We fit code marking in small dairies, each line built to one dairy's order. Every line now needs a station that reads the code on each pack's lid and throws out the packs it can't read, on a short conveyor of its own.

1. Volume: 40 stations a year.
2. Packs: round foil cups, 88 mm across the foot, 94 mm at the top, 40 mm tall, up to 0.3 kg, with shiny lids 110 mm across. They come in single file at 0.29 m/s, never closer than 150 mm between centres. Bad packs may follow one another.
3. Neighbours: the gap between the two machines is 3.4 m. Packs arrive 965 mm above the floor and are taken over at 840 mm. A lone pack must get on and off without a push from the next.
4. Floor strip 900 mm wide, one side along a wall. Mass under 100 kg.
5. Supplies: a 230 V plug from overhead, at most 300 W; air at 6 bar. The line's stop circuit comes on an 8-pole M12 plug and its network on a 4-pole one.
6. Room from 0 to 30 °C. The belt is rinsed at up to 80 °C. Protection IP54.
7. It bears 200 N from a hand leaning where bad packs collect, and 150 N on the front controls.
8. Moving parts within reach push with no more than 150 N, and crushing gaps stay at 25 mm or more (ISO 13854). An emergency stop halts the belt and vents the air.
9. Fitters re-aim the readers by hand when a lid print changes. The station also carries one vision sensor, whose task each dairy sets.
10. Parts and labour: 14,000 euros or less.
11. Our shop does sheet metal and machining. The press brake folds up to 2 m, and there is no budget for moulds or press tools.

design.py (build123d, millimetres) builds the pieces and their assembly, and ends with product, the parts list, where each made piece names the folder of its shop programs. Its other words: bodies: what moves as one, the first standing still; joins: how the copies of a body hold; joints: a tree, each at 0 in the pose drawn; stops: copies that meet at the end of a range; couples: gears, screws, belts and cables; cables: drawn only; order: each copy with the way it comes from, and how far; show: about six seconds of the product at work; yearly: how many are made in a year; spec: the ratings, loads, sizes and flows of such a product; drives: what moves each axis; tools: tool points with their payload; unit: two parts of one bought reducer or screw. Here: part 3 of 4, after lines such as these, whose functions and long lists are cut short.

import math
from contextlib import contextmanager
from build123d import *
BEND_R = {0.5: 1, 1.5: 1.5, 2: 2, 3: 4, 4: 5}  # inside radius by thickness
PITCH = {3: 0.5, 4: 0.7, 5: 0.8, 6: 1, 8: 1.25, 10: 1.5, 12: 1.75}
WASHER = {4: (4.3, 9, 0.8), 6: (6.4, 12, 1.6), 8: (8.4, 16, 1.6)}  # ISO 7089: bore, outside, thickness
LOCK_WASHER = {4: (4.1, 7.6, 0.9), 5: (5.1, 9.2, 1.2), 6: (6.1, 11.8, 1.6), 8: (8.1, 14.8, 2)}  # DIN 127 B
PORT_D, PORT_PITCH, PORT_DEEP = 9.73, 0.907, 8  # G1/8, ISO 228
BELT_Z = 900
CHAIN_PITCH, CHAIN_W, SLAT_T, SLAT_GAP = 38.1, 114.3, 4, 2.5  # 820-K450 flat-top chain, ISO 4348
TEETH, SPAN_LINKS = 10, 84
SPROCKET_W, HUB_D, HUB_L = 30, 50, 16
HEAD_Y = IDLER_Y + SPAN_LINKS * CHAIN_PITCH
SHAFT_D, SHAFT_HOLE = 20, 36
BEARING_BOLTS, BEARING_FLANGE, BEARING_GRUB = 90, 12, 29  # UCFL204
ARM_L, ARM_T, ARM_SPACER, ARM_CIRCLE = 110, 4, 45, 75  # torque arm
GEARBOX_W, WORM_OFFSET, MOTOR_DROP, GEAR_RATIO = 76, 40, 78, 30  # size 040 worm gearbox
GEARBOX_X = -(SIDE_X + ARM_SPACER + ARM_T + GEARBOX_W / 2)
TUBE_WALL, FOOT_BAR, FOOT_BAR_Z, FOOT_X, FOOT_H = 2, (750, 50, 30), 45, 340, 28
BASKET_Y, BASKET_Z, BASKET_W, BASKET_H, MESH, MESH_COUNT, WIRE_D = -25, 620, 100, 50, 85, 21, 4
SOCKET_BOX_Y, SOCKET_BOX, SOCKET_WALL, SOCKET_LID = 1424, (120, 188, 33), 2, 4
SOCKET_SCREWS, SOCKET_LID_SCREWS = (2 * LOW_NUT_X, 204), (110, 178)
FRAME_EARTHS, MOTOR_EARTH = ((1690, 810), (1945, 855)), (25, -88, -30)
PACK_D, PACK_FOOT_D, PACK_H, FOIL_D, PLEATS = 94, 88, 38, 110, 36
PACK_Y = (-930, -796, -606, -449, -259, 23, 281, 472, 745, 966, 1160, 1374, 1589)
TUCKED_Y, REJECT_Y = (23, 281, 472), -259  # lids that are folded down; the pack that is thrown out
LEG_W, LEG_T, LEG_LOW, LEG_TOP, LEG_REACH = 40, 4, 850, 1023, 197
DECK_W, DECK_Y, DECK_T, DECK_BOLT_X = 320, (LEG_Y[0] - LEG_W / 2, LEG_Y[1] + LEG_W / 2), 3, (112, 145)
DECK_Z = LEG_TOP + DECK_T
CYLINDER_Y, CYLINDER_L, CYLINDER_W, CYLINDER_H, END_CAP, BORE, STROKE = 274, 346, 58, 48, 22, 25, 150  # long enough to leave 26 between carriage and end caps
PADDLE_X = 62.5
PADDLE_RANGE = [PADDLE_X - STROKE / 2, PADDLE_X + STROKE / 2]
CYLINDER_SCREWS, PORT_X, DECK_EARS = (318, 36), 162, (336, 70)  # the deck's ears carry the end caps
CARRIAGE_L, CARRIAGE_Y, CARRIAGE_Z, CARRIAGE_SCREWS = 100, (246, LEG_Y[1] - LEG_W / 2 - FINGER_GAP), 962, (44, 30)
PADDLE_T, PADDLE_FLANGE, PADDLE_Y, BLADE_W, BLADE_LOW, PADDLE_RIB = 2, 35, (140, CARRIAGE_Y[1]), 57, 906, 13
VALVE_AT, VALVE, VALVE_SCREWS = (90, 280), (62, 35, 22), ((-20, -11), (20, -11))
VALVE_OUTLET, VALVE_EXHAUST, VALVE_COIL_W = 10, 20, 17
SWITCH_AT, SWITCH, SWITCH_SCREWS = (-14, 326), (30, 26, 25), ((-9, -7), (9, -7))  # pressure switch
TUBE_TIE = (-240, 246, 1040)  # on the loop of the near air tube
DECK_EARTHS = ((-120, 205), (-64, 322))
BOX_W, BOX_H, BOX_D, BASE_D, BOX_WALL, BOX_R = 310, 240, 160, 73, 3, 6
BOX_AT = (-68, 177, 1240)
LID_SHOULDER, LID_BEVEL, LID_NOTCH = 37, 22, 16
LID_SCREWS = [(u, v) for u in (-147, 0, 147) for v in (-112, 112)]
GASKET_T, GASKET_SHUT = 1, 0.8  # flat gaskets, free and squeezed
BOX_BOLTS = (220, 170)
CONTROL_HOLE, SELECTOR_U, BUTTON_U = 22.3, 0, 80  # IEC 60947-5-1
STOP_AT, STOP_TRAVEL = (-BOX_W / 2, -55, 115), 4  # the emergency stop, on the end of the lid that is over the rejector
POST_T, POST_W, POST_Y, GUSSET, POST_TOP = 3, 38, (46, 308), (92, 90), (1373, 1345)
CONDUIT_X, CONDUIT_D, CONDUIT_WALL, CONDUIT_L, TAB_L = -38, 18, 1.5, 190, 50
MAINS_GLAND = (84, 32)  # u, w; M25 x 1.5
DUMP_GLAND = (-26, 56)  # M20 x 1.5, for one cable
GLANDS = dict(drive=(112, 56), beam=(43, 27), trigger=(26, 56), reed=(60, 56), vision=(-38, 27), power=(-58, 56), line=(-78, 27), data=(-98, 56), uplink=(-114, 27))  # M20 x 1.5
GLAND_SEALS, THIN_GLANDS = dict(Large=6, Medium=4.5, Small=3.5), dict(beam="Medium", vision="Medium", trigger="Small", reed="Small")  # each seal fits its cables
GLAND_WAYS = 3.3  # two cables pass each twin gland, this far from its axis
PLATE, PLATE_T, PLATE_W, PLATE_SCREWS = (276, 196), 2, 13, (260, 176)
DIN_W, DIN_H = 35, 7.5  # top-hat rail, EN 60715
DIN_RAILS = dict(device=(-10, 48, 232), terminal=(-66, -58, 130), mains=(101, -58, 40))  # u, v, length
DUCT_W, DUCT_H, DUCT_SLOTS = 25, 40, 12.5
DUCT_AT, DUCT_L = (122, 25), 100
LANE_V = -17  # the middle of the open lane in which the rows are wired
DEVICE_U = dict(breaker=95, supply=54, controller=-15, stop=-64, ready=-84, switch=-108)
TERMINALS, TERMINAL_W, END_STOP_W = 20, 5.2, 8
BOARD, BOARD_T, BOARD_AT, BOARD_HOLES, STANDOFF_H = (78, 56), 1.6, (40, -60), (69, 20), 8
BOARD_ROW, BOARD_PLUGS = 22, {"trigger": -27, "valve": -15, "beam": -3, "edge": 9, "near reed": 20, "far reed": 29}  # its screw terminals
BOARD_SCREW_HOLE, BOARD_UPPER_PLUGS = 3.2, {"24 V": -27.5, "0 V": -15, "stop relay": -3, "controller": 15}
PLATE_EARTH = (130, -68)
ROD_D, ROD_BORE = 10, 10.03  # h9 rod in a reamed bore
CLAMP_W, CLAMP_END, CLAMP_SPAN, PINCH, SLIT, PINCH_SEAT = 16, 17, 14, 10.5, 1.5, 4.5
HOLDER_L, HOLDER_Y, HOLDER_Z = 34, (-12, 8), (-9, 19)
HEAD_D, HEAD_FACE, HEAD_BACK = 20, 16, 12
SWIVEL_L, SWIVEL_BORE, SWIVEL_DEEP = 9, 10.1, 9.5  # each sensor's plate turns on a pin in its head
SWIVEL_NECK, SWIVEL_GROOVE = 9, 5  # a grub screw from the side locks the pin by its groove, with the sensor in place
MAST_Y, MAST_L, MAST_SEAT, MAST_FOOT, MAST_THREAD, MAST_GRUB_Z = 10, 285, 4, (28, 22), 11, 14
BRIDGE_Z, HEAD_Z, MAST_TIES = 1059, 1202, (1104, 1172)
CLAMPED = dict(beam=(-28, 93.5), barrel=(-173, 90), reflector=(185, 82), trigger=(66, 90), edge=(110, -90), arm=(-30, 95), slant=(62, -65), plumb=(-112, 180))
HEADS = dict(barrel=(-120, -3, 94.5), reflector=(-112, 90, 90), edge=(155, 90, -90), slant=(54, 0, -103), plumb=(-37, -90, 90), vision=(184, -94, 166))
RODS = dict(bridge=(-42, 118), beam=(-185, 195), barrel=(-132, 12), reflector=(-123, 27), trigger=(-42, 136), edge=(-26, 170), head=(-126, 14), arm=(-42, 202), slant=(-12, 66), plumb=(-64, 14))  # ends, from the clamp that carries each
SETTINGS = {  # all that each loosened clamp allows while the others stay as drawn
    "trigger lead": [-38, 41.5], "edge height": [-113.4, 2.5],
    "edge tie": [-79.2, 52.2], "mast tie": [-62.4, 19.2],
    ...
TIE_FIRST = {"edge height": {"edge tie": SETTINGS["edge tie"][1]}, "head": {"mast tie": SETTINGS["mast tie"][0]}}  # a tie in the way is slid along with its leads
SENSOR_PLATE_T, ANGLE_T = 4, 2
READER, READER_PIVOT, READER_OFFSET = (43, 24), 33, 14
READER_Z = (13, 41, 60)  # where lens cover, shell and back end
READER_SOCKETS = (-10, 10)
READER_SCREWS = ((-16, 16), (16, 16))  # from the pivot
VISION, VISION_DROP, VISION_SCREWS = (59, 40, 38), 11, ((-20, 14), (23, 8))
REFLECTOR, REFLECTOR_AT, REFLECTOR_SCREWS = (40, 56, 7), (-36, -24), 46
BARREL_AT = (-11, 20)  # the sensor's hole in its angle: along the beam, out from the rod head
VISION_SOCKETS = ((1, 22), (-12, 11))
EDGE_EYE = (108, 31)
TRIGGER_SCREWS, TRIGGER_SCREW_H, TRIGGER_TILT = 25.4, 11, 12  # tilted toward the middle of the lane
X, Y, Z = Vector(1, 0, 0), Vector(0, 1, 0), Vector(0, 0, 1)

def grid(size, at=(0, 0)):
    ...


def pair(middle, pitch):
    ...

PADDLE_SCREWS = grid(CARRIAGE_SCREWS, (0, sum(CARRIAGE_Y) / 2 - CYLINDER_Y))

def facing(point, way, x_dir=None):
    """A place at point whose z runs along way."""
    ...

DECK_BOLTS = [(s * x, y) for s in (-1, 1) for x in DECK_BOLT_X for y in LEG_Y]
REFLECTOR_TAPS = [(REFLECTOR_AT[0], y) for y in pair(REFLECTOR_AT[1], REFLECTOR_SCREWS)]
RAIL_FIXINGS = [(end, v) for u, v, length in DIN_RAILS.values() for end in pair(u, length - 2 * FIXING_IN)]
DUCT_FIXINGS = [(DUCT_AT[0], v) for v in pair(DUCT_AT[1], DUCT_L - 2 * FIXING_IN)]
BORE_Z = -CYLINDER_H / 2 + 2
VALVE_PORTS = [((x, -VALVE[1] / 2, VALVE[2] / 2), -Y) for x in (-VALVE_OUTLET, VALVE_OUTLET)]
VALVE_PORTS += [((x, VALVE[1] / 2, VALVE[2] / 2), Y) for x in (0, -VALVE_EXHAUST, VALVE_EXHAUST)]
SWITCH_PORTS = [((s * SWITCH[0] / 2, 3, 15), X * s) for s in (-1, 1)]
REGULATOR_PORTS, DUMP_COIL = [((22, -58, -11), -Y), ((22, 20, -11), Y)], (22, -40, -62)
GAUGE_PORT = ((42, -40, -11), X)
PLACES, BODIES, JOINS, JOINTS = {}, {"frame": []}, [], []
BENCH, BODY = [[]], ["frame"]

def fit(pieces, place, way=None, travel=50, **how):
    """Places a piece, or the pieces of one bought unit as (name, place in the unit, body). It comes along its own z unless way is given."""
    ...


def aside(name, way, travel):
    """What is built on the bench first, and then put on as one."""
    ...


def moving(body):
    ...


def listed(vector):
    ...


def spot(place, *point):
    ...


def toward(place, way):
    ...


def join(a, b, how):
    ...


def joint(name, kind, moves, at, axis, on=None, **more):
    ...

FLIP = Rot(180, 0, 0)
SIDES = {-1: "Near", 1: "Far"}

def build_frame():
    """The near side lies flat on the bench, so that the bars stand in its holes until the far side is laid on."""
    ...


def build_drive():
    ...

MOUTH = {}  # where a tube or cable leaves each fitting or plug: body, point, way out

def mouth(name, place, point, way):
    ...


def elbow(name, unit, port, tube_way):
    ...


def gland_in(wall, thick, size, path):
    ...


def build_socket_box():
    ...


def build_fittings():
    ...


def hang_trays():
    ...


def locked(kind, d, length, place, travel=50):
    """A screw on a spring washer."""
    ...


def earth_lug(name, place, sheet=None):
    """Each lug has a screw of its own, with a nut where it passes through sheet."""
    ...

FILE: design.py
def build_deck():
    with aside("deck", Z, 150):
        deck = fit("Deck", Pos(0, 0, LEG_TOP))
        for name, y, edge in zip(("Front", "Rear"), POST_Y, (POST_W + POST_T, -POST_W)):
            upright = fit(name + " post", Pos(BOX_AT[0], y, DECK_Z))
            rib = fit(name + " rib", facing((BOX_AT[0], y + edge, DECK_Z), -Y, X), Y * math.copysign(1, edge))
            for a, b in ((upright, deck), (rib, upright), (rib, deck)):
                join(a, b, "weld")  # the long seam in stitches, 20 in every 60, from both sides in turn
        cylinder = Pos(0, CYLINDER_Y, LEG_TOP)
        fit(["Cylinder barrel", ("Cylinder carriage", Pos(PADDLE_X, 0, 0), "paddle")], cylinder, -Z)
        for at in grid(CYLINDER_SCREWS, (0, CYLINDER_Y)):
            locked("Screw", 5, 12, Pos(*at, DECK_Z))
        for s in SIDES:
            reed = cylinder * Pos(s * STROKE / 2, CYLINDER_W / 2 - 4, BORE_Z)
            join(fit("Reed switch", reed, Y), "Cylinder barrel-1", "clamp")
            mouth(f"reed {s}", reed, (-9 * s, 2, 0), Y)
            elbow(f"cylinder {s}", cylinder, ((s * PORT_X, 0, 0), Z), X + 2 * Y if s > 0 else -X)
        with moving("paddle"):
            for s in SIDES:
                fit(f"{SIDES[s]} paddle", Pos(PADDLE_X, CYLINDER_Y, CARRIAGE_Z), -Z, 70)
            for x, y in PADDLE_SCREWS:
                locked("Screw", 5, 12, Pos(PADDLE_X + x, CYLINDER_Y + y, CARRIAGE_Z - PADDLE_T) * FLIP, 70)
        valve = Pos(*VALVE_AT, DECK_Z)
        fit(["Valve body", *[("Valve coil", Pos(-VALVE[0] / 2, y), None) for y in pair(0, VALVE_COIL_W)], ("Valve plug", Pos(-VALVE[0] / 2, 0), None)], valve)
        for at in VALVE_SCREWS:
            fit("Screw M3x25", valve * Pos(*at, VALVE[2]))
        for port in VALVE_PORTS[3:]:
            fit("Silencer", valve * facing(*port))
        for name, port, way in zip(("valve A", "valve B", "valve P"), VALVE_PORTS, (Z - X, X + Z, Z)):
            elbow(name, valve, port, way)
        switch = Pos(*SWITCH_AT, DECK_Z)
        fit("Pressure switch", switch)
        for at in SWITCH_SCREWS:
            fit("Screw M4x12", switch * Pos(*at, -DECK_T) * FLIP)
        elbow("switch in", switch, SWITCH_PORTS[0], Y)
        elbow("switch out", switch, SWITCH_PORTS[1], Z)
        fit("Mast foot", Pos(0, MAST_Y, DECK_Z))
        fit("Mast", Pos(0, MAST_Y, DECK_Z + MAST_SEAT))
        locked("Screw", 6, 16, Pos(0, MAST_Y, LEG_TOP) * FLIP)
        fit("Grub screw M6x8", facing((ROD_D / 2 + 8, MAST_Y, DECK_Z + MAST_GRUB_Z), X))  # keeps the mast from turning
        for name, at, turn in zip(("deck earth", "deck bond"), DECK_EARTHS, (-90, 125)):
            earth_lug(name, Pos(*at, DECK_Z) * Rot(0, 0, turn), DECK_T)
    for at in DECK_BOLTS:
        fit("Washer M6", Pos(*at, LEG_TOP - LEG_T) * FLIP)
        fit("Bolt M6x20", Pos(*at, LEG_TOP - LEG_T - WASHER[6][2]) * FLIP)
        fit("Lock nut M6", Pos(*at, DECK_Z))
    fit("Tube tie", facing(TUBE_TIE, Y, Z))
    joint("paddle", "slide", "paddle", (PADDLE_X, CYLINDER_Y, LEG_TOP + BORE_Z), -X, range=PADDLE_RANGE)


BOX = facing(BOX_AT, -X, -Y)
PANEL = BOX * Pos(0, 0, PLATE_W + PLATE_T)


def build_box():
    with aside("box", -X, 150):
        fit("Box base", BOX)
        for size, (u, w) in [("Mains", MAINS_GLAND), ("Single", DUMP_GLAND)] + [(THIN_GLANDS.get(name, "Large"), at) for name, at in GLANDS.items()]:
            gland_in(BOX * facing((u, -BOX_H / 2, w), -Y, X), BOX_WALL, size, [[0, 0, 20], [-80, 0, 0]])
    for at in grid(BOX_BOLTS):
        fit("Bolt gasket", BOX * Pos(*at, BOX_WALL + GASKET_SHUT - GASKET_T), travel=100)
        fit("Washer M6", BOX * Pos(*at, BOX_WALL + GASKET_SHUT), travel=100)
        fit("Screw M6x16", BOX * Pos(*at, BOX_WALL + GASKET_SHUT + WASHER[6][2]), travel=100)
        fit("Lock nut M6", BOX * Pos(*at, -POST_T) * FLIP, travel=30)
    with aside("panel", -X, 100):
        plate = fit("Mounting plate", BOX * Pos(0, 0, PLATE_W))
        for at in grid(BOARD_HOLES, BOARD_AT):
            join(fit("Standoff", BOX * Pos(*at, PLATE_W), X), plate, "press")
        for at in (*RAIL_FIXINGS, *DUCT_FIXINGS, PLATE_EARTH):
            join(fit("Clinch nut M4", BOX * Pos(*at, PLATE_W) * FLIP), plate, "press")
        for name, (u, v, _) in DIN_RAILS.items():
            fit(f"{name.title()} rail", PANEL * Pos(u, v))
        duct = PANEL * Pos(*DUCT_AT) * Rot(0, 0, 90)
        fit("Side duct", duct)
        for fixings, thick in ((RAIL_FIXINGS, 1), (DUCT_FIXINGS, 1.5)):
            for at in fixings:
                fit("Screw M4x6", PANEL * Pos(*at, thick))
        earth_lug("plate earth", PANEL * Pos(*PLATE_EARTH) * Rot(0, 0, 90))
        fit("Interface board", BOX * Pos(*BOARD_AT, PLATE_W + STANDOFF_H))
        for at in grid(BOARD_HOLES, BOARD_AT):
            fit("Screw M3x8", BOX * Pos(*at, PLATE_W + STANDOFF_H + BOARD_T))
        for name, u in zip(("Breaker", "Power supply", "Controller", "Safety relay", "Relay", "Network switch"), DEVICE_U.values()):
            join(fit(name, PANEL * Pos(u, DIN_RAILS["device"][1], DIN_H), travel=80), "Device rail-1", "snap")
        for rail, row in (("terminal", ["Terminal"] * TERMINALS), ("mains", ["Terminal", "Terminal", "Earth terminal", "Earth terminal"])):
            blocks = [(name, (k - (len(row) - 1) / 2) * TERMINAL_W) for k, name in enumerate(row)]
            for name, u in blocks + [("End stop", u) for u in pair(0, len(row) * TERMINAL_W + END_STOP_W)]:
                join(fit(name, PANEL * Pos(*DIN_RAILS[rail][:2], DIN_H) * Pos(u, 0), travel=80), f"{rail.title()} rail-1", "snap")
        join(fit("Side duct cover", duct * Pos(0, 0, DUCT_H)), "Side duct-1", "clamp")  # it snaps over beads on the duct's fingers
    for at in grid(PLATE_SCREWS):
        fit("Screw M4x10", PANEL * Pos(*at), travel=90)
    lid = BOX * Pos(0, 0, BASE_D)
    with aside("lid", -X, 60):
        fit(["Box lid", "Lid gasket"], lid)
        for u, face in ((SELECTOR_U, ("Selector knob", Pos(), "selector")), (BUTTON_U, ("Button lens", Pos(), "button"))):
            front, kind = BOX * Pos(u, 0, BOX_D), face[0].split()[0]
            fit("Bezel gasket", front * Pos(0, 0, GASKET_SHUT - GASKET_T))
            bezel = fit([kind + " bezel", face], front)
            fit("Control nut", front * Pos(0, 0, -BOX_WALL) * FLIP, travel=100)
            join(fit("Contact block", front, X, 100), bezel, "clamp")  # it latches on the neck
        stop = BOX * facing(STOP_AT, -X, Z)
        fit("Bezel gasket", stop * Pos(0, 0, GASKET_SHUT - GASKET_T))
        bezel = fit(["Stop bezel", ("Stop button", Pos(), "stop button")], stop)
        fit("Control nut", stop * Pos(0, 0, -BOX_WALL) * FLIP, path=[[0, -25, 0], [80, 0, 0]])
        join(fit("Stop contacts", stop, path=[[0, -15, 0], [80, 0, 0]]), bezel, "clamp")
    for at in LID_SCREWS:
        fit("Screw M4x40", lid * Pos(*at, LID_SHOULDER - 7), travel=110)
    joint("selector", "hinge", "selector", spot(BOX, SELECTOR_U, 0, BOX_D), -X, range=[0, 90], holds_by=["Selector bezel-1", "Selector knob-1"])
    joint("button", "slide", "button", spot(BOX, BUTTON_U, 0, BOX_D), X, range=[0, 4])
    joint("stop button", "slide", "stop button", stop.position, -Y, range=[0, STOP_TRAVEL])
    tab = Pos(CONDUIT_X, POST_Y[0] + (POST_W + POST_T + BEND_R[POST_T] + 1) / 2, POST_TOP[0])
    fitting = fit("Conduit fitting", tab)
    fit("Conduit gland", tab * Pos(0, 0, -POST_T) * FLIP, travel=30)
    conduit = fit("Conduit", tab * Pos(0, 0, 4))
    for end in (fitting, fit("Mains inlet", tab * Pos(0, 0, 4 + CONDUIT_L))):
        join(conduit, end, "crimp")  # a nut draws a compression ring tight all round, and can be undone
    mouth("conduit", tab, (0, 0, 4 + CONDUIT_L), -Z)


def hand_setting(name, at, rod, held_by):
    reach = SETTINGS[name]
    joint(name, "turn-slide" if isinstance(reach, dict) else "slide", BODY[-1], at, toward(rod, Z), on=BODY[-2], range=reach, holds_by=held_by, **({"after": TIE_FIRST[name]} if name in TIE_FIRST else {}))


# A rod's place has z along the rod and its origin in the clamp that carries it.
def cross_clamp(rod, along, turn, flip=False, setting=None):
    """Clamps a block on a rod (name, place, end that it goes on from); gives the block and the place of the next rod."""
    name, place, end = rod
    block = place * Pos(0, 0, along) * Rot(0, 0, turn)
    turned = block * FLIP if flip else block
    clamp = fit("Cross clamp", turned, toward(place, Z) * math.copysign(1, end - along), abs(end - along) + 20)
    fit("Screw M5x12", turned * facing((-PINCH, PINCH_SEAT, 0), Y), travel=20)
    if setting:
        hand_setting(setting, block.position, place, [clamp, name])
    else:
        join(clamp, name, "clamp")
    return clamp, turned, block * Pos(CLAMP_SPAN, 0, 0) * Rot(-90, 0, 0)


def clamped_rod(kind, held, end=1, setting=None):
    """Slides a rod into a block from its lower (0) or upper (1) end, and draws the bore shut."""
    clamp, block, place = held
    ends = RODS[kind]
    piece = "Reader rod" if kind in ("slant", "plumb") else f"{kind.title()} rod"
    name = fit(piece, place * Pos(0, 0, ends[0]), toward(place, Z) * (2 * end - 1), abs(ends[1 - end]) + 20)
    with moving(BODY[-2] if setting else BODY[-1]):
        fit("Screw M5x12", block * Pos(CLAMP_SPAN + PINCH, 0, PINCH_SEAT), travel=20)
    if setting:
        hand_setting(setting, place.position, place, [clamp, name])
    else:
        join(clamp, name, "clamp")
    return (name, place, ends[0]), (name, place, ends[1])


def cap(*ends):
    for name, place, end in ends:
        join(fit("Rod cap", place * Pos(0, 0, end) * (FLIP if end < 0 else Pos()), travel=10), name, "press")


def tie(rod, along, turn, piece="Cable tie"):
    join(fit(piece, rod[1] * Pos(0, 0, along) * Rot(0, 0, turn), in_place="tied"), rod[0], "tie")


def sliding_tie(name, rod, along, turn, piece="Cable tie"):
    with moving(name):
        place = rod[1] * Pos(0, 0, along) * Rot(0, 0, turn)
        hand_setting(name, place.position, rod[1], [fit(piece, place, in_place="tied"), rod[0]])


@contextmanager
def rod_head(rod, along, turn, roll, group, setting=None):
    """A sensor is built on its head, which then slides on the rod. Gives the head's face."""
    name, place, end = rod
    head = place * Pos(0, 0, along) * Rot(0, 0, turn) * Rot(0, 90, 0)
    with aside(group, toward(place, Z) * math.copysign(1, end - along), abs(end - along) + 14):
        fit("Rod head", head)
        fit("Swivel pin", head * Pos(0, 0, HEAD_FACE - SWIVEL_L))
        fit("Grub screw M5x6", head * facing((0, SWIVEL_NECK / 2 + 6, HEAD_FACE - SWIVEL_L / 2), Y))
        yield head * Pos(0, 0, HEAD_FACE) * Rot(0, 0, roll)
    screw = fit("Screw M6x8", head * FLIP * Pos(0, 0, ROD_D / 2 + 8), travel=12)
    if setting:
        hand_setting(setting, head.position, place, [screw, name])


def plate_on(face, name):
    fit(name, face)
    fit("Sunk screw M4x12", face * Pos(0, 0, SENSOR_PLATE_T))


def plug(name, kind, place):
    fit([f"{kind} plug nut", f"{kind} plug"], place, travel=20)
    mouth(name, place, *{"Angled": ((27, 0, 20), X), "Black angled": ((27, 0, 20), X), "Field": ((0, 0, 63), Z)}.get(kind, ((0, 0, 44), Z)))


def reader(name, face, offset, cover, plugs):
    plate = face * Pos(offset, 0, 0)
    fit("Reader plate", plate)
    fit("Sunk screw M4x12", face * Pos(0, 0, SENSOR_PLATE_T))
    unit = plate * Pos(0, -READER_PIVOT, SENSOR_PLATE_T + READER[1] / 2) * Rot(-90, 0, 0)
    fit(["Reader back", "Reader shell", "Reader panel", "Reader engine", cover], unit, toward(face, Z))
    for at in READER_SCREWS:
        fit("Screw M3x8", plate * Pos(*at) * FLIP)
    for lead, kind, x in zip(("power", "data"), plugs, READER_SOCKETS):
        plug(f"{name} {lead}", kind, unit * Pos(x, 0, READER_Z[2] + 2) * Rot(0, 0, 52))


MAST = "Mast-1", Pos(0, MAST_Y, 0), DECK_Z + MAST_SEAT + MAST_L
RIG = {}  # the place of each rod that a cable is tied along


def build_lower_rods():
    with aside("bridge", Z, 280):
        bridge = clamped_rod("bridge", cross_clamp(MAST, BRIDGE_Z, 180))
        beam = clamped_rod("beam", cross_clamp(bridge[0], *CLAMPED["beam"]))
        barrel = clamped_rod("barrel", cross_clamp(beam[0], *CLAMPED["barrel"], flip=True))
    with rod_head(barrel[0], *HEADS["barrel"], "beam sensor") as face:
        fit("Barrel angle", face)
        fit("Screw M4x10", face * Pos(0, 0, ANGLE_T))
        wall = face * facing((BARREL_AT[0], 0, BARREL_AT[1]), X, Y)
        fit("Barrel sensor", wall * Pos(0, 0, -10))
        fit("Thin nut M12", wall)
        fit("Thin nut M12", wall * Pos(0, 0, -ANGLE_T) * FLIP)
        plug("beam", "Angled", wall * Pos(0, 0, 27))
    mirror_rod = clamped_rod("reflector", cross_clamp(beam[1], *CLAMPED["reflector"]))
    with rod_head(mirror_rod[0], *HEADS["reflector"], "reflector") as face:
        plate_on(face, "Reflector plate")
        fit("Reflector", face * Pos(*REFLECTOR_AT, SENSOR_PLATE_T))
        for at in REFLECTOR_TAPS:
            fit("Screw M4x8", face * Pos(*at, SENSOR_PLATE_T + 4))
    with moving("trigger bridge"):
        trigger = clamped_rod("trigger", cross_clamp(bridge[1], *CLAMPED["trigger"], setting="trigger lead"))
        with aside("trigger sensor", -X, 50):
            holder = Pos(spot(trigger[0][1], 0, 0, -CLAMP_W / 2 - 17.5))
            fit("Trigger holder", holder)
            tilted = holder * Pos(0, 0, TRIGGER_SCREW_H) * Rot(0, -TRIGGER_TILT, 0)
            fit("Trigger sensor", tilted, Y)
            for x in pair(0, TRIGGER_SCREWS):
                fit("Screw M3x30", tilted * facing((x, HOLDER_Y[0], 0), -Y))
        fit("Screw M6x8", holder * facing((0, -ROD_D / 2 - 8, 0), -Y))
        mouth("trigger", tilted, (8, 14, 5), Z)
        with aside("edge arm", X, 50):
            held = cross_clamp(trigger[1], *CLAMPED["edge"])
            with moving("edge sensor"):
                edge = clamped_rod("edge", held, 0, setting="edge height")
                with rod_head(edge[1], *HEADS["edge"], "edge sensor") as face:
                    plate_on(face, "Edge plate")
                    eye = face * Pos(*EDGE_EYE, SENSOR_PLATE_T + 6) * FLIP
                    fit("Edge sensor", eye)
                    fit("Thin nut M8", face * Pos(*EDGE_EYE, SENSOR_PLATE_T))
                    fit("Thin nut M8", face * Pos(*EDGE_EYE) * FLIP)
                    mouth("edge", eye, (0, 0, 28), Z)
                cap(edge[0])
                sliding_tie("edge tie", edge[0], 90, -90)
        cap(trigger[1])
        tie(trigger[0], 72, 0)
        coupler = facing((86, -58.5, 1022), (0.2, 0.18, -1))
        fit("Cable coupler", coupler, in_place="threaded")  # a plug and a socket that hang on their own leads
        mouth("coupler in", coupler, (0, 0, 4), -Z)
        mouth("coupler out", coupler, (0, 0, 32), Z)
    cap(*bridge, *beam, barrel[1], mirror_rod[1])
    for along in (-138, -62):
        tie(beam[0], along, 180)
    tie(barrel[0], -44, 90)
    RIG.update(beam=beam[0][1], barrel=barrel[0][1], trigger=trigger[0][1], edge=edge[0][1])


def build_head():
    with moving("head"):
        head = clamped_rod("head", cross_clamp(MAST, HEAD_Z, 180, setting="head"))
        with moving("arm"):
            arm = clamped_rod("arm", cross_clamp(head[0], *CLAMPED["arm"], setting="arm"))
            with moving("slant reader"):
                slant = clamped_rod("slant", cross_clamp(arm[1], *CLAMPED["slant"], setting="slant reader"))
                with rod_head(slant[1], *HEADS["slant"], "slant reader") as face:
                    reader("slant", face, 0, "Frosted lens cover", ("Power", "Metal"))
                cap(*slant)
            with moving("vision sensor"):
                with rod_head(arm[1], *HEADS["vision"], "vision sensor", setting="vision sensor") as face:
                    plate_on(face, "Vision plate")
                    unit = face * Pos(0, -VISION_DROP, SENSOR_PLATE_T)
                    fit(["Vision sensor", "Vision optics", "Vision display"], unit)
                    for at in VISION_SCREWS:
                        fit("Screw M4x40", unit * Pos(*at, VISION[2] - 2))
                    for lead, kind, at in zip(("power", "data"), ("Field", "Power"), VISION_SOCKETS):
                        plug(f"vision {lead}", kind, unit * facing((VISION[0] / 2 + 4, *at), X))
            cap(*arm)
            tie(arm[0], 110, 135)
        with moving("plumb reader"):
            plumb = clamped_rod("plumb", cross_clamp(head[0], *CLAMPED["plumb"], flip=True, setting="plumb reader"))
            with rod_head(plumb[0], *HEADS["plumb"], "plumb reader") as face:
                reader("plumb", face, READER_OFFSET, "Black lens cover", ("Black angled", "Black angled"))
            cap(*plumb)
        cap(*head)
    cap(MAST)
    tie(MAST, MAST_TIES[0], 180, "Wide cable tie")
    sliding_tie("mast tie", MAST, MAST_TIES[1], 180, "Wide cable tie")
    RIG.update(arm=arm[0][1])


def ahead_of(y):
    return {name: THROW_FEED for at, name in FEEDS.items() if at > y}


def load_packs():
    """Each pack only lies on the belt, which carries it away; the paddle sweeps the bad one off sideways."""
    for y in reversed(PACK_Y):
        with moving(FEEDS.get(y, "rejected pack")):
            fit("Tucked pack" if y in TUCKED_Y else "Pack", Pos(0, y, BELT_Z), *((-Y, 500) if DECK_Y[0] < y < DECK_Y[1] else (Z, 50)))
    for y, name in FEEDS.items():
        joint(name, "slide", name, (0, y, BELT_Z), Y, range=[0, THROW_FEED], after=ahead_of(y), loose=True)
    carrier = FEEDS[PACK_Y[PACK_Y.index(REJECT_Y) + 1]]
    joint("reject", "turn-slide", "rejected pack", (PACK_FOOT_D / 2, REJECT_Y, BELT_Z), -X, on=carrier, about=[0, -1, 0], range={"slide": [0, THROW], "turn": [0, TIP]}, after={**ahead_of(REJECT_Y), "reject.slide": THROW}, loose=True)


FEEDS = {y: f"pack {k}" for k, y in enumerate(PACK_Y, 1) if y != REJECT_Y}
PADDLE_GAP = PADDLE_X - PADDLE_T - FOIL_D / 2
THROW, TIP = PADDLE_RANGE[1] - PADDLE_GAP, 33  # how far the bad pack slides, and tips into the tray
FIRE_Y, RUN_ON = 145, 50  # the valve is fired with the pack here, and the belt runs on so far during the stroke
THROW_FEED = FIRE_Y + RUN_ON - REJECT_Y
BELT_RATIO = TEETH * CHAIN_PITCH / 360  # mm of belt for a degree of the head shaft

for stage in (build_frame, build_drive, build_socket_box, build_fittings, build_deck, build_lower_rods, build_box, build_head, hang_trays, load_packs):
    stage()


# ---- Cables and air tubes. A path is a row of points, of (point, way), and of body names for the points that follow
# A cable of several cores is drawn in its sheath up to the first of its terminals
CABLES = []
JACKET = dict(black="black rubber", grey="#9a9ca0 plastic", teal="#17707a plastic", orange="#f5791f plastic", white="#e6e2d2 plastic", earth="#9db821 plastic", brown="#6b3d1e plastic", blue="#2456b0 plastic", red="red plastic")
COIL_Y, COIL_Z, COIL_R = 106, 1268, 52  # spare length hangs behind the box
GLAND_IN, GLAND_OUT = 10 - BOX_H / 2, -BOX_H / 2 - 28
TERMINAL_LOW, TERMINAL_TOP = pair(DIN_RAILS["terminal"][1], 44)
DEVICE_LOW, DEVICE_TOP = pair(DIN_RAILS["device"][1], 90)
BOARD_LOW, BOARD_TOP = pair(BOARD_AT[1], 2 * BOARD_ROW)
BOARD_W = PLATE_W + STANDOFF_H + BOARD_T


def cable(d, colour, *path):
    body, nodes = "frame", []
    for item in path:
        if isinstance(item, str):
            body = item
        else:
            point, way = item if isinstance(item, tuple) and len(item) == 2 else (item, None)
            if not nodes or (Vector(point) - nodes[-1][1]).length > 0.5:
                nodes.append((body, Vector(point), way))
    through = []
    for k, (body, point, way) in enumerate(nodes):
        if way is None:  # along the circle through its neighbours
            a, b = point - nodes[k - 1][1], nodes[k + 1][1] - point
            way = a / a.length ** 2 + b / b.length ** 2
        through.append([body, listed(point), listed(Vector(way).normalized())])
    CABLES.append({"d": d, "finish": JACKET[colour], "through": through})


def leaving(name):
    body, point, way = MOUTH[name]
    return body, (point, way)


def entering(name):
    body, point, way = MOUTH[name]
    return body, (point, -way)


def bends(radius, *corners):
    """Straight runs joined by arcs."""
    corners = [Vector(c) for c in corners]
    ways = [(b - a).normalized() for a, b in zip(corners, corners[1:])]
    path = [(corners[0], ways[0])]
    for corner, a, b in zip(corners[1:], ways, ways[1:]):
        half = math.radians(a.get_angle(b)) / 2
        lead = radius * math.tan(half)
        path += [(corner - a * lead, a), (corner + (b - a).normalized() * radius * (1 / math.cos(half) - 1), a + b), (corner + b * lead, b)]
    return path + [(corners[-1], ways[-1])]


def in_box(*points):
    return [spot(BOX, *point) for point in points]


def gland_way(name, side):
    u, w = dict(GLANDS, mains=MAINS_GLAND, dump=DUMP_GLAND)[name]
    return u + side * GLAND_WAYS, w


def through_gland(name, side):
    u, w = gland_way(name, side)
    return [(point, Z) for point in in_box((u, GLAND_OUT, w), (u, GLAND_IN, w))]


def up_into(name, side, *corners, radius=20):
    """A run that ends level under a gland, and rises through it."""
    (tip, _), top = through_gland(name, side)
    return bends(radius, *corners, (tip.X, tip.Y, Vector(corners[-1]).Z), tip) + [top]


def drip_loop(name, side, x, y, low):
    return up_into(name, side, (x, y, 1130), (x, y, low))


def coil(x, step, first=0, r=COIL_R):
    """From the top (0) or the front (-1) once round, and down at the back."""
    return [((x + step * k / 4, COIL_Y + r * math.sin(k * math.pi / 2), COIL_Z + r * math.cos(k * math.pi / 2)), (0, math.cos(k * math.pi / 2), -math.sin(k * math.pi / 2))) for k in range(first, 6)]


def to_terminal(name, side):
    u, w = gland_way(name, side)
    return spot(BOX, u, TERMINAL_LOW, min(w + 3, 49)), Z


def to_board(plug_name, d):
    return spot(BOX, BOARD_AT[0] + BOARD_PLUGS[plug_name], BOARD_LOW, BOARD_W + d / 2 + 0.3), Z


def to_switch(port, *corners):
    """Over the gear, and down into a socket of the network switch."""
    v = DIN_RAILS["device"][1] + 16 * port
    return bends(19, *in_box(*corners, (DEVICE_U["switch"], v, corners[-1][2]), (DEVICE_U["switch"], v, 78.5)))


def beside(rod, along, turn, d, way):
    """Where a cable lies against a rod, under a tie."""
    return spot(RIG[rod] * Rot(0, 0, turn), (ROD_D + d) / 2 + 0.1, 0, along), toward(RIG[rod], Z) * way


def lay_camera_cables():
    cable(6, "black", *leaving("slant power"), "arm", (52, -6, 1232), (35, 10, 1260), "head", (14, 32, 1281), "frame", (-16, 62, 1303), *coil(-36, -7), *drip_loop("power", 1, -48, 194, 1048), to_terminal("power", 1))
    cable(6, "teal", *leaving("slant data"), "arm", (72, -8, 1233), (60, 4, 1261), "head", (40, 18, 1284), "frame", (16, 38, 1299), (-6, 62, 1304), *coil(-22, -7, r=47), *drip_loop("data", 1, -34, 215, 1066), *to_switch(-2, (-94.7, GLAND_IN, 56), (-94.7, -98, 56), (-96, -40, 106)))
    cable(6, "black", *leaving("plumb power"), "head", (32, 140, 1216), (14, 166, 1222), "frame", (-24, 158, 1220), ((-46, 112, 1196), -Y), ((-30, 52, 1262), Z), ((-47, 110, 1312), Y), ((-54, 172, 1250), -Z), *drip_loop("power", -1, -56, 232, 1074), to_terminal("power", -1))
    cable(6, "teal", *leaving("plumb data"), "head", (50, 150, 1212), "frame", (10, 215, 1192), *drip_loop("data", -1, -26, 236, 1070), *to_switch(-1, (-101.3, GLAND_IN, 56), (-101.3, -98, 56), (-102, -45, 113)))
    cable(4.5, "black", *leaving("vision power"), (284, 2, 1170), (300, 14, 1140), (288, 26, 1116), (254, 38, 1113), "arm", (200, 54, 1144), (157, 60, 1177), (119, 61, 1200), (80, 66, 1219), "head", (37, 68, 1234), (0, 68, 1238), "frame", (-28, 66, 1270), ((-31, 106, 1306), Y), ((-27, 141, 1262), -Z), (-42, 160, 1195), *drip_loop("vision", 1, -40, 168, 1044), to_terminal("vision", 1))
    cable(6, "black", *leaving("vision data"), (282, 20, 1182), (285, 30, 1215), (248, 42, 1240), "arm", (205, 47, 1236), (160, 48, 1218), beside("arm", 110, 135, 6, -1), (60, 62, 1211), "head", (25, 62, 1222), (-12, 60, 1232), "frame", (-40, 64, 1208), (-46, 110, 1160), *drip_loop("uplink", 1, -42, 214, 1054), *to_switch(1, (-110.7, GLAND_IN, 27), (-110.7, -99, 27), (-131, -86, 27), (-131, -60, 27), (-131, 10, 112)))


def lay_sensor_cables():
    def down_mast(side):
        low, high = (((-7.4, MAST_Y + 2.3 * side, z), -Z) for z in MAST_TIES)
        return high, "frame", low

    def feed(side, y):
        return [(point, -way) for point, way in reversed(drip_loop("beam", side, -54, y, 1064) + [to_board(("beam", "edge")[side > 0], 4.5)])]

    cable(4.5, "orange", *feed(-1, 136), (-56, 128, 1220), (-46, 92, 1278), (-50, 48, 1270), (-44, 24, 1238), "mast tie", (-39, 14, 1200), (-30, 12.3, 1188), (-16, 12.3, 1185), *down_mast(1), (-22, 16, 1080), (-42, 30, 1060), beside("beam", -62, 180, 4.5, -1), beside("beam", -138, 180, 4.5, -1),
          (-182, 42, 1052), (-205, 52, 1040), (-200, 53, 1014), beside("barrel", -44, 90, 4.5, -1), (-188, 44, 972), (-179, 36, 952), (-186, 32, 934), (-204, 42, 932), (-213, 56, 948), (-217, 74, 959), *entering("beam"))
    cable(4.5, "orange", *feed(1, 128), (-46, 90, 1160), (-52, 45, 1172), "mast tie", (-50, 14, 1184), (-28, 3, 1190), (-14, 6, 1186), *down_mast(-1), ((-7.4, MAST_Y - 2.3, 1092), -Z), (-2, -12, 1072), "trigger bridge", (12, -38, 1054), (32, -46, 1041), beside("trigger", 72, 0, 4.5, 1), (76, -57, 1035), *entering("coupler in"))
    cable(3, "black", *leaving("coupler out"), "edge tie", (102, -58, 973), beside("edge", 90, -90, 3, 1), "edge sensor", (106, -82, 926), (112, -108, 908), (120, -142, 910), (114, -170, 918), *entering("edge"))
    cable(3.5, "black", *leaving("trigger"), (-40, -26, 1078), "frame", (-52, 20, 1084), *up_into("trigger", -1, (-46, 70, 1050), (-46, 120, 1050), radius=14), to_board("trigger", 3.5))
    cable(3.5, "black", *up_into("trigger", 1, (VALVE_AT[0] - 88, VALVE_AT[1] - 28, DECK_Z + 11), (-30, VALVE_AT[1] - 28, DECK_Z + 11)), to_board("valve", 3.5))
    cable(4.5, "black", *up_into("vision", -1, (SWITCH_AT[0], SWITCH_AT[1] - 19, DECK_Z + 17), (SWITCH_AT[0], 270, DECK_Z + 17)), to_terminal("vision", -1))
    for s in SIDES:
        start, x = MOUTH[f"reed {s}"][1], 2 * s - 45
        cable(3.5, "black", *up_into("reed", s, start, (start.X, DECK_Y[1] + 19, start.Z), (x, DECK_Y[1] + 19, DECK_Z + 4), (x, 128 - 3 * s, DECK_Z + 4), radius=11), to_board(f"{SIDES[s].lower()} reed", 3.5))


def lay_line_cables():
    lie = BASKET_Z + 2 * WIRE_D + 3.5

    def from_socket_box(name, x):
        start, out = MOUTH[name + " socket"][1], MOUTH[name + " gland"][1]
        return bends(22, start, (out.X, start.Y, start.Z), out, (x, out.Y, 680), (x, 1490, lie + 8), (x, 1400, lie + 8))

    def from_inverter(name, low, *corners):
        start = MOUTH["inverter " + name][1]
        return bends(26, start, (start.X, start.Y, low), *corners)

    def up_to_deck(x, y):
        return (x + 8, y + 150, 672), (x + 4, y + 45, 742), ((x, y, 870), Z), ((x, y, 1005), Z)

    # The slack loop of the mains lead hangs over the head, which lifts it when raised
    cable(7, "black", *leaving("conduit"), ((CONDUIT_X, MOUTH["conduit"][1].Y, POST_TOP[0] - 34), -Z), (-30, 69, 1321), (-8, 70, 1313), "head", (18, 80, 1299), (33, 90, 1270), (26, 112, 1240), (0, 150, 1232), "frame", (-24, 172, 1190),
          *bends(22, (-28, 176, 1130), (-28, 176, 1056), (-150, 180, 1056), (-140, 105, 1040), (-100, 89.7, 1040), (-100, 89.7, 1080)), *through_gland("mains", 1), (spot(BOX, 96, TERMINAL_LOW, 33), Z))
    cable(6, "teal", *from_socket_box("Network", -116), ((-134, 1100, lie + 2), -Y), ((-150, 700, lie + 2), -Y), *up_to_deck(-140, 375), (-146, 346, 1050), (-182, 298, 1056), (-186, 250, 1054), (-146, 250, 1056), (-108, 284, 1066), *through_gland("uplink", -1),
          *to_switch(2, (-117.3, GLAND_IN, 27), (-117.3, -100, 27), (-138, -85, 27), (-138, -60, 27), (-138, 20, 118)))
    drive = GLANDS["drive"]
    cable(6, "grey", *from_inverter("mains", 580, (-112, 1750, 580), (-104, 1715, 655), (-104, 1600, 655)), (-100, 1470, 668), (-104, 1300, 676), (-108, 1170, 668), ((-110, 1000, lie + 16), -Y), ((-102, 700, lie + 16), -Y), *up_to_deck(-118, 375), (-122, 356, 1048), (-142, 300, 1060), (-150, 230, 1044), (-168, 160, 1040), (-140, 92, 1036), (-124, 66, 1062), *through_gland("drive", 1),
          *bends(19, *in_box((DUCT_AT[0], -60, 58), (DUCT_AT[0], -42, 58), (DUCT_AT[0], -18, 42), (DUCT_AT[0], 86, 42), (DEVICE_U["breaker"] + 8, 86, 42))))
    cable(6, "grey", *from_inverter("control", 570, (-138, 1750, 570), (-130, 1710, 655), (-130, 1600, 655)), (-128, 1480, 660), (-130, 1340, 670), (-130, 1180, 682), (-130, 1040, 662), ((-124, 880, lie + 18), -Y), ((-122, 700, lie + 18), -Y), *up_to_deck(-116, 387), (-114, 352, 1056), (-140, 286, 1078), (-168, 220, 1080), (-178, 150, 1056), (-156, 90, 1044), (-128, 74, 1064), *through_gland("drive", -1),
          *bends(19, *in_box((drive[0] - GLAND_WAYS, GLAND_IN, drive[1]), (drive[0] - GLAND_WAYS, -90, drive[1]), (40, -66, 76), (DEVICE_U["stop"], -60, 76), (DEVICE_U["stop"], DEVICE_LOW, 76))))
    cable(4, "earth", *leaving("frame earth"), (-95, 1630, 720), (-140, 1560, 660), ((-157, 1440, lie + 3), -Y), ((-159, 1000, lie + 3), -Y), ((-159, 720, lie + 3), -Y), (-150, 600, 672), (-118, 460, 742), *up_to_deck(-114, 399)[2:], (-101, 375, 1030), *entering("deck bond"))
    cable(6, "black", *from_socket_box("Signal", -123), ((-108, 1100, lie + 4), -Y), ((-112, 700, lie + 6), -Y), *up_to_deck(-133, 369), (-140, 349, 1045), (-190, 294, 1050), (-198, 232, 1052), (-156, 214, 1052), (-110, 244, 1064), *through_gland("line", 1), to_terminal("line", 1))
    start = MOUTH["encoder"][1]
    cable(6, "grey", *bends(30, start, (start.X, start.Y, 590), (start.X, 1900, 590), (-146, 1760, 595), (-146, 1705, 650), (-146, 1500, 650)), (-146, 1300, 672), (-146, 1120, 664), (-146, 900, lie + 14), (-136, 700, lie + 16), *up_to_deck(-126, 385), (-130, 348, 1054), (-168, 294, 1068), (-190, 246, 1066), (-160, 226, 1060), (-112, 250, 1068), *through_gland("line", -1), to_terminal("line", -1))
    cable(4, "earth", *leaving("frame bond"), (-92, 1942, 795), (-122, 1970, 745), *entering("motor earth"))
    start = MOUTH["dump valve"][1]
    cable(6, "black", *up_into("dump", 0, start, (start.X, start.Y, 722), (-112, 520, 722), (-124, 394, 820), (-124, 394, 1064), (-160, 250, 1064)), to_terminal("dump", 0))
    cable(8, "grey", *from_inverter("motor", 580, (GEARBOX_X, 1990, 580), (GEARBOX_X, 1990, 690), (GEARBOX_X, HEAD_Y + WORM_OFFSET - 104, 690)))


def lay_air_tubes():
    lie = BASKET_Z + 2 * WIRE_D + 3.5
    cable(6, "black", *bends(28, MOUTH["air plug"][1], (-90, 500, lie), (-155, 380, lie), (-155, 260, lie)), (-128, 205, 650), (-92, 270, 682), (-44, 420, 690), (0, 540, 702), (60, 562, 716), *entering("regulator in"))
    start, end = MOUTH["regulator out"][1], MOUTH["switch in"][1]
    cable(6, "white", *bends(35, start, (start.X, start.Y, 860), (start.X, 365, 960), (start.X, 413, end.Z), (end.X, 413, end.Z), end))
    cable(6, "black", *leaving("switch out"), (52, 320, 1092), *entering("valve P"))
    cable(6, "black", *leaving("valve A"), (20, 240, 1062), (-50, 238, 1043), (-110, 238, 1031), (-180, 220, 1038), (-224, 223, 1039), (TUBE_TIE, Y), (Vector(TUBE_TIE) + Y * 4, Y), (-220, 273, 1041), *entering("cylinder -1"))
    cable(6, "white", *leaving("valve B"), (142, 254, 1068), (198, 262, 1062), ((220, 294, 1046), Y), ((198, 314, 1039), -X), *entering("cylinder 1"))


def wire_panel():
    def wired(d, colour, a, b, w):
        """From one terminal (u, v) along the lane to another."""
        cable(d, colour, *bends(3.1 * d, *in_box((*a, w), (a[0], LANE_V, w), (b[0], LANE_V, w), (*b, w))))

    def terminal(k):
        return DIN_RAILS["terminal"][0] + (k - (TERMINALS - 1) / 2) * TERMINAL_W, TERMINAL_TOP

    def device(name, u=0):
        return DEVICE_U[name] + u, relay[0] if name == "ready" else DEVICE_LOW

    def board(name):
        return BOARD_AT[0] + BOARD_UPPER_PLUGS[name], BOARD_TOP

    mains, breaker, relay = DIN_RAILS["mains"][0], pair(DIN_RAILS["device"][1], 84), pair(DIN_RAILS["device"][1], 78)
    for colour, k in (("brown", 0), ("blue", 1)):
        u, w = DEVICE_U["breaker"] + 9 * k - 4.5, 40 + 6 * k
        cable(2.4, colour, (spot(BOX, mains + (k - 1.5) * TERMINAL_W, TERMINAL_TOP, w), Z), (spot(BOX, u, breaker[0], w), Z))
        cable(2.4, colour, *bends(7.5, *in_box((u, breaker[1], w), (u, 112, w), (u - 24, 112, w), (u - 24, DEVICE_TOP, w))))
    cable(2.4, "earth", (spot(BOX, mains + 1.5 * TERMINAL_W, TERMINAL_TOP, 40), Z), *in_box((118, -28, 36), (128, -36, 24)), *entering("plate earth"))
    cable(4, "earth", *leaving("deck earth"), *up_into("mains", -1, (-114, 150, 1042), radius=14), (spot(BOX, mains + 0.5 * TERMINAL_W, TERMINAL_LOW, 44), Z))
    for k, (colour, rail) in enumerate((("red", "24 V"), ("blue", "0 V"))):  # from bridged terminals
        wired(2, colour, terminal(19 - 2 * k), device("supply", 9 * k - 22), 50 - 3 * k)
        wired(2, colour, terminal(19 - 2 * k), device("controller", 33 - 6 * k), 44 - 3 * k)
        wired(2, colour, terminal(19 - 2 * k), board(rail), BOARD_W + 1.3 + 2.1 * k)
        wired(2, colour, terminal(18 - 2 * k), device("switch", 6 * k - 3), 38 - 3 * k)
        wired(2, colour, terminal(18 - 2 * k), device("stop", 3 + 5 * k), 50 - 3 * k)
    wired(2, "red", device("stop", -3), board("stop relay"), BOARD_W + 5.5)  # the valve's supply
    wired(2, "red", device("stop", -8), terminal(15), 44)  # the dump valve's
    wired(3.5, "grey", board("controller"), device("controller", 15), 31)
    wired(3.5, "grey", terminal(12), device("controller", -9), 31)
    wired(3.5, "grey", terminal(3), device("stop", -3), 42)  # the line's stop circuit
    wired(3.5, "grey", terminal(1), device("ready"), 46)
    cable(3, "grey", *bends(9.5, *in_box((-35, DEVICE_TOP, 40), (-35, 112, 40), (DEVICE_U["ready"], 112, 40), (DEVICE_U["ready"], relay[1], 40))))
    cable(2, "red", *bends(6.5, *in_box((-42, DEVICE_TOP, 48), (-42, 112, 48), (DEVICE_U["stop"], 112, 48), (DEVICE_U["stop"], DEVICE_TOP, 48))))  # tells the controller of a stop
    cable(4, "teal", *to_switch(0, (-35, 16, 54.5), (-35, 16, 145), (DEVICE_U["ready"], 36, 145)))
    front, stop = BOX_D - 36, DEVICE_U["stop"]  # the lid's leads have slack to lift it off
    cable(4, "grey", *bends(13, *in_box((SELECTOR_U, -19, front), (SELECTOR_U, -85, front), (-45, -85, 90), (-45, -42, 90), (-45, -42, 52.5))))
    cable(4, "grey", *bends(13, *in_box((BUTTON_U, -19, front), (BUTTON_U, -92, front), (stop + 6, -92, 94), (stop + 6, DEVICE_LOW, 94))))
    u, v, w = STOP_AT
    cable(4, "grey", *bends(13, *in_box((u + 36, v - 19, w), (u + 36, -102, w), (stop - 6, -102, 94), (stop - 6, DEVICE_LOW, 94))))


for stage in (lay_camera_cables, lay_sensor_cables, lay_line_cables, lay_air_tubes, wire_panel):
    stage()


# ---- What each piece is made of, or bought as
def made(names, material="stainless steel 304", finish="stainless steel"):
    return {name: {"folder": name.lower().replace(" ", "_"), "material": material, "finish": finish} for name in names.split(", ")}


def bought(what, material, finish, grams, *threads, **more):
    return {"bought": what, "material": material, "finish": finish, "grams": grams, **({"threads": list(threads)} if threads else {}), **more}


def thread(d, start, way, length, pitch=None, male=False):
    return {"male": male, "d": d, "pitch": pitch or PITCH[d], "from": listed(start), "to": listed(Vector(start) + way * length)}


def ports(listing):
    return [thread(PORT_D, at, -out, PORT_DEEP, PORT_PITCH) for at, out in listing]


STANDARD = {"Bolt": "ISO4017", "Screw": "ISO4762", "Sunk screw": "ISO10642", "Grub screw": "ISO4026", "Nut": "ISO4032", "Lock nut": "ISO7040", "Washer": "ISO7089"}
BLACK, GREY, BOX_GREY, ORANGE = "black plastic", "grey plastic", "#d9d6c6 plastic", "#f06a14 plastic"
BEARING = "oval flanged bearing unit UCFL204, stainless, shaft 20, bolts 90 apart"
GEARMOTOR = "worm gearbox 040, 30:1, hollow shaft 20, with induction motor 63 B14, 0.18 kW, 1350 rpm, 230 V"
ENCODER = "hollow-shaft encoder, bore 20, 1000 pulses, 24 V 1 W"
CYLINDER = "rodless air cylinder 25 x 150 with ball rail guide for 40 N m in pitch and yaw, magnetic piston, cushioned, made to order with barrel and piston 16 longer, 290 N at 6 bar"
AIR_VALVE = "pneumatic double solenoid valve 5/2, bistable, both coils at one end, G1/8, 24 V DC 3 W"
AIR_UNIT = "filter regulator G1/8, 5 um, 0.5 to 8 bar, key-locked, with soft-start and dump solenoid valve 24 V DC 3 W"
LINE_BOX = "flanged die-cast enclosure 188 x 120 x 37, IP66, drilled to order"
AIR_ELBOW = "push-in elbow G1/8, 6 mm tube, 10 bar"
ENCLOSURE = "enclosure 310 x 240 x 160 with deep lid, IP66, drilled to order"
SELECTOR = "panel selector switch 22 mm, 2 positions, maintained, lit 24 V"
BUTTON = "industrial push button 22 mm, momentary, lit 24 V"
EMERGENCY_STOP = "emergency stop button 22 mm, 40 mm head, latching, twist release"
CODE_READER = "fixed Data Matrix code reader, Ethernet, 24 V 5 W, IP65"
VISION_UNIT = "vision sensor with display and laser pointer, Ethernet, 24 V 5 W"
PLUGS = {"Power": "M12 cable socket, straight, moulded", "Metal": "M12 cable socket, straight, shielded", "Field": "M12 cable socket, wired by hand, metal", "Angled": "M12 cable socket, angled, hygienic", "Black angled": "M12 cable socket, angled, moulded"}
PORT_STUD = thread(PORT_D, (0, 0, 0), -Z, 6, PORT_PITCH, True)
ARM_HOLES = [place.position for place in PolarLocations(ARM_CIRCLE / 2, 4, 45).local_locations]

PIECES = {
    **made("Near short side, Near long side, Near drive side, Far short side, Far long side, Far drive side"),
    **made("Splice plate, End guard, Infeed guard, Rail bracket, Short guide rail, Long guide rail, Torque arm, Saddle, Column, Foot bar"),
    **made("Basket hanger, Basket clamp, Tray, Tray cheek, Tray back, Leg, Deck, Front post, Rear post, Front rib, Rear rib, Near paddle, Far paddle, Conduit"),
    **made("Mast, Bridge rod, Beam rod, Barrel rod, Reflector rod, Trigger rod, Edge rod, Head rod, Arm rod, Reader rod"),  # cold-drawn bright bar, 400 MPa proof
    **made("Reader plate, Vision plate, Reflector plate, Edge plate, Barrel angle"),
    **made("Cross bar, Roller axle, Rail spacer, Arm spacer, Basket spacer, Head shaft, Idler shaft, Mast foot, Rod head, Swivel pin", "stainless steel 303"),
    **made("Cross clamp", "aluminium 6061-T6", "aluminium"),
    **made("Short wear strip, Long wear strip", "HDPE", BLACK),
    **made("Return roller", "acetal (POM)", BLACK),
    **made("Trigger holder", "aluminium 6061-T6", "black paint"),
    **made("Mounting plate", "galvanised steel DX51D", "zinc steel"),
    **made("Interface board", "FR4", "green plastic"),
    **{name: {"bought": f"{STANDARD[kind]} M{size}", "material": "stainless steel 304", "finish": "stainless steel"} for name in PLACES for kind, _, size in [name.rpartition(" M")] if kind in STANDARD},
    "Thin nut M8": {"bought": "ISO4035 M8x1", "finish": "nickel"},
    "Thin nut M12": {"bought": "ISO4035 M12x1", "finish": "nickel"},
    "Clinch nut M4": {"bought": "CLINCH M4"},
    "Clinch nut M5": {"bought": "CLINCH M5", "finish": "stainless steel"},
    "Standoff": {"bought": "STANDOFF M3x8"},
    **{f"Lock washer M{d}": {"bought": f"spring lock washer M{d}, DIN 127 B, {a} x {b} x {t}", "material": "stainless spring steel 301", "finish": "stainless steel"} for d, (a, b, t) in LOCK_WASHER.items()},
    "Key": bought("parallel key DIN6885 A 6 x 6 x 40", "stainless steel 316", "stainless steel", 11),
    "Rod cap": bought("push-on end cap for 10 mm rod", "TPE", BLACK, 0.3),
    "Cable tie": bought("metal-detectable nylon tie, 3.6 wide", "PA6", "#1b2233 plastic", 0.4),
    "Wide cable tie": bought("metal-detectable nylon tie, 3.6 wide, long", "PA6", "#1b2233 plastic", 0.4),
    "Tube tie": bought("metal-detectable nylon tie, 3.6 wide, short", "PA6", "#1b2233 plastic", 0.2),
    "Socket box": bought(LINE_BOX + ", base", "aluminium", "black paint", 310, *[thread(4, (*at, SOCKET_BOX[2]), -Z, 10) for at in grid(SOCKET_LID_SCREWS)]),
    "Socket box lid": bought(LINE_BOX + ", lid", "aluminium", "black paint", 130),
    "Socket box gasket": bought("lid gasket for enclosure 188 x 120, NBR", "rubber NBR", "black rubber", 2),
    "Signal socket": bought("M12 panel socket, A-coded, 8 poles, M16 x 1.5, IP67", "brass", "nickel", 16, thread(16, (0, 0, 0), -Z, 15, 1.5, True)),
    "Network socket": bought("M12 panel socket, D-coded, 4 poles, M16 x 1.5, IP67", "brass", "nickel", 16, thread(16, (0, 0, 0), -Z, 15, 1.5, True)),
    "Socket nut": bought("panel nut M16 x 1.5", "brass", "nickel", 4, thread(16, (0, 0, 0), Z, 5, 1.5)),
    "Chain": bought("flat-top conveyor chain 820-K450, acetal, 179 links", "acetal (POM)", "#4d453d plastic", 6640),
    "Sprocket": bought("sprocket for 820 flat-top chain, 20 teeth, bore 20, keyed", "PA6", BLACK, 420, thread(6, ((SPROCKET_W + HUB_L) / 2, 0, -HUB_D / 2), Z, (HUB_D - SHAFT_D) / 2)),
    "Bearing housing": bought(BEARING, "stainless steel 304", "stainless steel", 390),
    "Bearing ring": bought(BEARING, "stainless steel 420", "bright steel", 72, thread(6, (0, 14.1, BEARING_GRUB), -Y, 4.1)),
    "Gearbox case": bought(GEARMOTOR, "aluminium", "grey paint", 1600, *[thread(6, (GEARBOX_W / 2, p.X, p.Y), -X, 12) for p in ARM_HOLES]),
    "Worm wheel": bought(GEARMOTOR, "phosphor bronze", "steel", 550),
    "Motor housing": bought(GEARMOTOR, "aluminium", "grey paint", 3200, thread(4, MOTOR_EARTH, -Z, 8)),
    "Motor rotor": bought(GEARMOTOR, "steel C45", "steel", 1250),
    "Encoder body": bought(ENCODER, "aluminium", "aluminium", 330, *[thread(4, p, Z, 8) for p in ARM_HOLES]),
    "Encoder hub": bought(ENCODER, "stainless steel 304", "stainless steel", 120, thread(6, (0, 15, 34), -Y, 5)),
    "Encoder tether": bought("stator coupling for hollow-shaft encoder, one arm, 110 reach", "stainless spring steel 301", "stainless steel", 19),
    "Inverter": bought("frequency inverter 230 V 0.37 kW with keypad and two-channel safe torque off, IP66, 190 x 140 x 117", "aluminium", "dark grey paint", 1700),
    "Levelling foot": bought("levelling foot M12 x 80, base 100 with two anchor holes, stainless", "stainless steel 304", "stainless steel", 300, thread(12, (0, 0, FOOT_H), Z, 80, male=True)),
    "Tube plug": bought("tube end plug for tube 50 x 30", "HDPE", BLACK, 8),
    "Column plug": bought("tube end plug for tube 40 x 40", "HDPE", BLACK, 8),
    "Wire basket": bought("wire-mesh cable tray 100 x 50, stainless", "stainless steel 304", "stainless steel", 2000),
    "Pack": bought("foil dairy pack 250 g", "aluminium foil", "#f1eee2 plastic", 250, prop=True),
    "Tucked pack": bought("foil dairy pack 250 g, lid folded down", "aluminium foil", "#dedbcd plastic", 250, prop=True),
    "Cylinder barrel": bought(CYLINDER, "aluminium", "aluminium", 1100, *ports(((s * PORT_X, 0, 0), Z) for s in SIDES), *[thread(5, (*at, 0), -Z, 12) for at in grid(CYLINDER_SCREWS)]),
    "Cylinder carriage": bought(CYLINDER, "aluminium", "aluminium", 320, *[thread(5, (*at, CARRIAGE_Z - LEG_TOP), Z, 10) for at in PADDLE_SCREWS]),
    "Reed switch": bought("cylinder reed switch with groove clip, 24 V", "PA6", BLACK, 3),
    "Valve body": bought(AIR_VALVE, "aluminium", "aluminium", 110, *ports(VALVE_PORTS)),
    "Valve coil": bought(AIR_VALVE, "PA6 over copper", BLACK, 55),
    "Valve plug": bought(AIR_VALVE, "PA6", BLACK, 15),
    "Elbow stud": bought(AIR_ELBOW, "brass", "nickel", 9, PORT_STUD),
    "Elbow body": bought(AIR_ELBOW, "PBT", BLACK, 4),
    "Silencer": bought("sintered exhaust silencer G1/8 with throttle needle", "bronze", "brass", 14, PORT_STUD),
    "Pressure switch": bought("in-line pressure switch G1/8, 1 to 10 bar, 24 V", "PBT", BLACK, 45, *ports(SWITCH_PORTS), *[thread(4, (*at, 0), Z, 11) for at in SWITCH_SCREWS]),
    "Filter regulator": bought(AIR_UNIT, "aluminium", "grey paint", 340, *ports([*REGULATOR_PORTS, GAUGE_PORT])),
    "Pressure gauge": bought("pressure gauge 40 mm, 0 to 6 bar, back entry G1/8", "stainless steel 304", "stainless steel", 60, PORT_STUD),
    "Air plug": bought("quick coupling plug for 6 mm air tube, 10 bar", "brass", "nickel", 18),
    "Dump coil": bought(AIR_UNIT, "PA6 over copper", BLACK, 70),
    "Box base": bought(ENCLOSURE + ", base", "PC V0", BOX_GREY, 700, *[thread(4, (*at, PLATE_W), -Z, 9) for at in grid(PLATE_SCREWS)], *[thread(4, (*at, BASE_D), -Z, 14) for at in LID_SCREWS]),
    "Box lid": bought(ENCLOSURE, "PC V0", BOX_GREY, 650),
    "Lid gasket": bought(ENCLOSURE, "foam", "black rubber", 3),
    **{f"{size} gland": bought(f"cable gland M20 x 1.5 with seal for two cables of {d} mm, nylon, IP68", "PA6", GREY, 10, thread(20, (0, 0, 0), -Z, 10, 1.5, True)) for size, d in GLAND_SEALS.items()},
    "Single gland": bought("cable gland M20 x 1.5 for a cable of 6 mm, nylon, IP68", "PA6", GREY, 10, thread(20, (0, 0, 0), -Z, 10, 1.5, True)),
    "Twin gland gasket": bought("flat gasket 20 x 23 x 1, NBR", "rubber NBR", "black rubber", 0.1),
    "Mains gland gasket": bought("flat gasket 25 x 28 x 1, NBR", "rubber NBR", "black rubber", 0.2),
    "Mains gland": bought("cable gland M25 x 1.5 with two-hole seal, nylon, IP68", "PA6", GREY, 16, thread(25, (0, 0, 0), -Z, 10, 1.5, True)),
    "Twin gland nut": bought("gland locknut M20 x 1.5", "PA6", GREY, 2, thread(20, (0, 0, 0), Z, 5, 1.5)),
    "Mains gland nut": bought("gland locknut M25 x 1.5", "PA6", GREY, 3, thread(25, (0, 0, 0), Z, 5, 1.5)),
    "Conduit fitting": bought("conduit compression fitting 18 mm, M16 x 1.5", "brass", "nickel", 55, thread(16, (0, 0, 0), -Z, 14, 1.5, True)),
    "Mains inlet": bought("mains inlet plug 2P+E 230 V 16 A with conduit coupling, IP67", "PA6", BLACK, 40),
    "Conduit gland": bought("female cable gland M16 x 1.5", "brass", "nickel", 45, thread(16, (0, 0, 0), Z, 12, 1.5)),
    "Selector bezel": bought(SELECTOR, "zinc", "chrome", 30, thread(22, (0, 0, 0), -Z, 13, 1.5, True)),
    "Selector knob": bought(SELECTOR, "PC", "#1fe0a0 plastic", 7),
    "Button bezel": bought(BUTTON, "zinc", "chrome", 30, thread(22, (0, 0, 0), -Z, 13, 1.5, True)),
    "Button lens": bought(BUTTON, "PC", "#0f7f6c plastic", 3),
    "Stop bezel": bought(EMERGENCY_STOP, "PA6", "yellow plastic", 14, thread(22, (0, 0, 0), -Z, 13, 1.5, True)),
    "Stop button": bought(EMERGENCY_STOP, "PA6", "red plastic", 14),
    "Stop contacts": bought("clip-on contact block 2 NC, positive opening, 24 V", "PA6", GREY, 28),
    "Bolt gasket": bought("flat gasket 6 x 12 x 1, NBR", "rubber NBR", "black rubber", 0.1),
    "Bezel gasket": bought("flat gasket 22 x 30 x 1, NBR", "rubber NBR", "black rubber", 0.3),
    "Control nut": bought("panel nut M22 x 1.5", "PA6", GREY, 3, thread(22, (0, 0, 0), Z, 5, 1.5)),
    "Contact block": bought("clip-on contact block 1 NO with 24 V LED", "PA6", GREY, 30),
    "Device rail": bought("top-hat rail 35 x 7.5, 232 long", "steel DC01", "zinc steel", 82),
    "Terminal rail": bought("top-hat rail 35 x 7.5, 130 long", "steel DC01", "zinc steel", 46),
    "Mains rail": bought("top-hat rail 35 x 7.5, 40 long", "steel DC01", "zinc steel", 14),
    "Side duct": bought("slotted wire duct 25 x 40, 100 long", "PVC", GREY, 21),
    "Side duct cover": bought("clip-on duct cover 25, 100 long", "PVC", GREY, 8),
    "Breaker": bought("circuit breaker 1P+N C6 with 30 mA residual current trip, type F, 230 V 6 A", "PA6", "white plastic", 110),
    "Power supply": bought("rail power supply 230 V to 24 V 2.5 A 60 W", "PC V0", BLACK, 190),
    "Controller": bought("compact controller 24 V 4 W, 12 inputs with fast counter, 8 transistor outputs, Ethernet", "PC V0", "dark grey plastic", 220),
    "Relay": bought("relay with rail socket, coil 24 V, 2 changeover 8 A", "PA6", "green plastic", 60),
    "Safety relay": bought("safety relay 24 V 2 W, two channels, monitored manual reset, force-guided contacts 3 NO and 1 NC, 6 A", "PA6", "yellow plastic", 190),
    "Network switch": bought("Ethernet switch, 5 ports, 24 V 3 W", "aluminium", "dark grey paint", 170),
    "Terminal": bought("rail terminal block 2.5 mm2", "PA6", "light grey plastic", 8),
    "Earth terminal": bought("rail earth terminal block 2.5 mm2", "PA6", "#9db821 plastic", 10),
    "End stop": bought("rail end stop", "PA6", GREY, 7),
    "Earth lug": bought("crimp ring terminal M4, earth", "copper", "tin", 1),
    "Reader back": bought(CODE_READER, "zinc", "black paint", 70, *[thread(12, (x, 0, READER_Z[2]), Z, 10, 1, True) for x in READER_SOCKETS], *[thread(3, (x, READER[1] / 2, READER_PIVOT + up), -Y, 6) for x, up in READER_SCREWS]),
    "Reader shell": bought(CODE_READER, "zinc", "#d9a514 paint", 45),
    "Reader panel": bought(CODE_READER, "PC", BLACK, 2),
    "Reader engine": bought(CODE_READER, "FR4", "green plastic", 20),
    "Black lens cover": bought(CODE_READER, "PC", BLACK, 5),
    "Frosted lens cover": bought(CODE_READER, "PC", "#b9b4aa plastic", 5),
    **{f"{kind} plug nut": bought(what, "brass", "nickel", 6, thread(12, (0, 0, 0), Z, 8, 1)) for kind, what in PLUGS.items()},
    "Power plug": bought(PLUGS["Power"], "PVC", BLACK, 8),
    "Metal plug": bought(PLUGS["Metal"], "zinc", "nickel", 20),
    "Field plug": bought(PLUGS["Field"], "zinc", "nickel", 40),
    "Black angled plug": bought(PLUGS["Black angled"], "PVC", BLACK, 8),
    "Angled plug": bought(PLUGS["Angled"], "PVC", ORANGE, 8),
    "Cable coupler": bought("M8 cable plug and socket, moulded on their leads", "PVC", ORANGE, 6),
    "Vision sensor": bought(VISION_UNIT, "zinc", "#f06a14 paint", 200, *[thread(12, (VISION[0] / 2, *at), X, 12, 1, True) for at in VISION_SOCKETS]),
    "Vision optics": bought(VISION_UNIT, "PC", BLACK, 40),
    "Vision display": bought(VISION_UNIT, "PC", "#47141a plastic", 3),
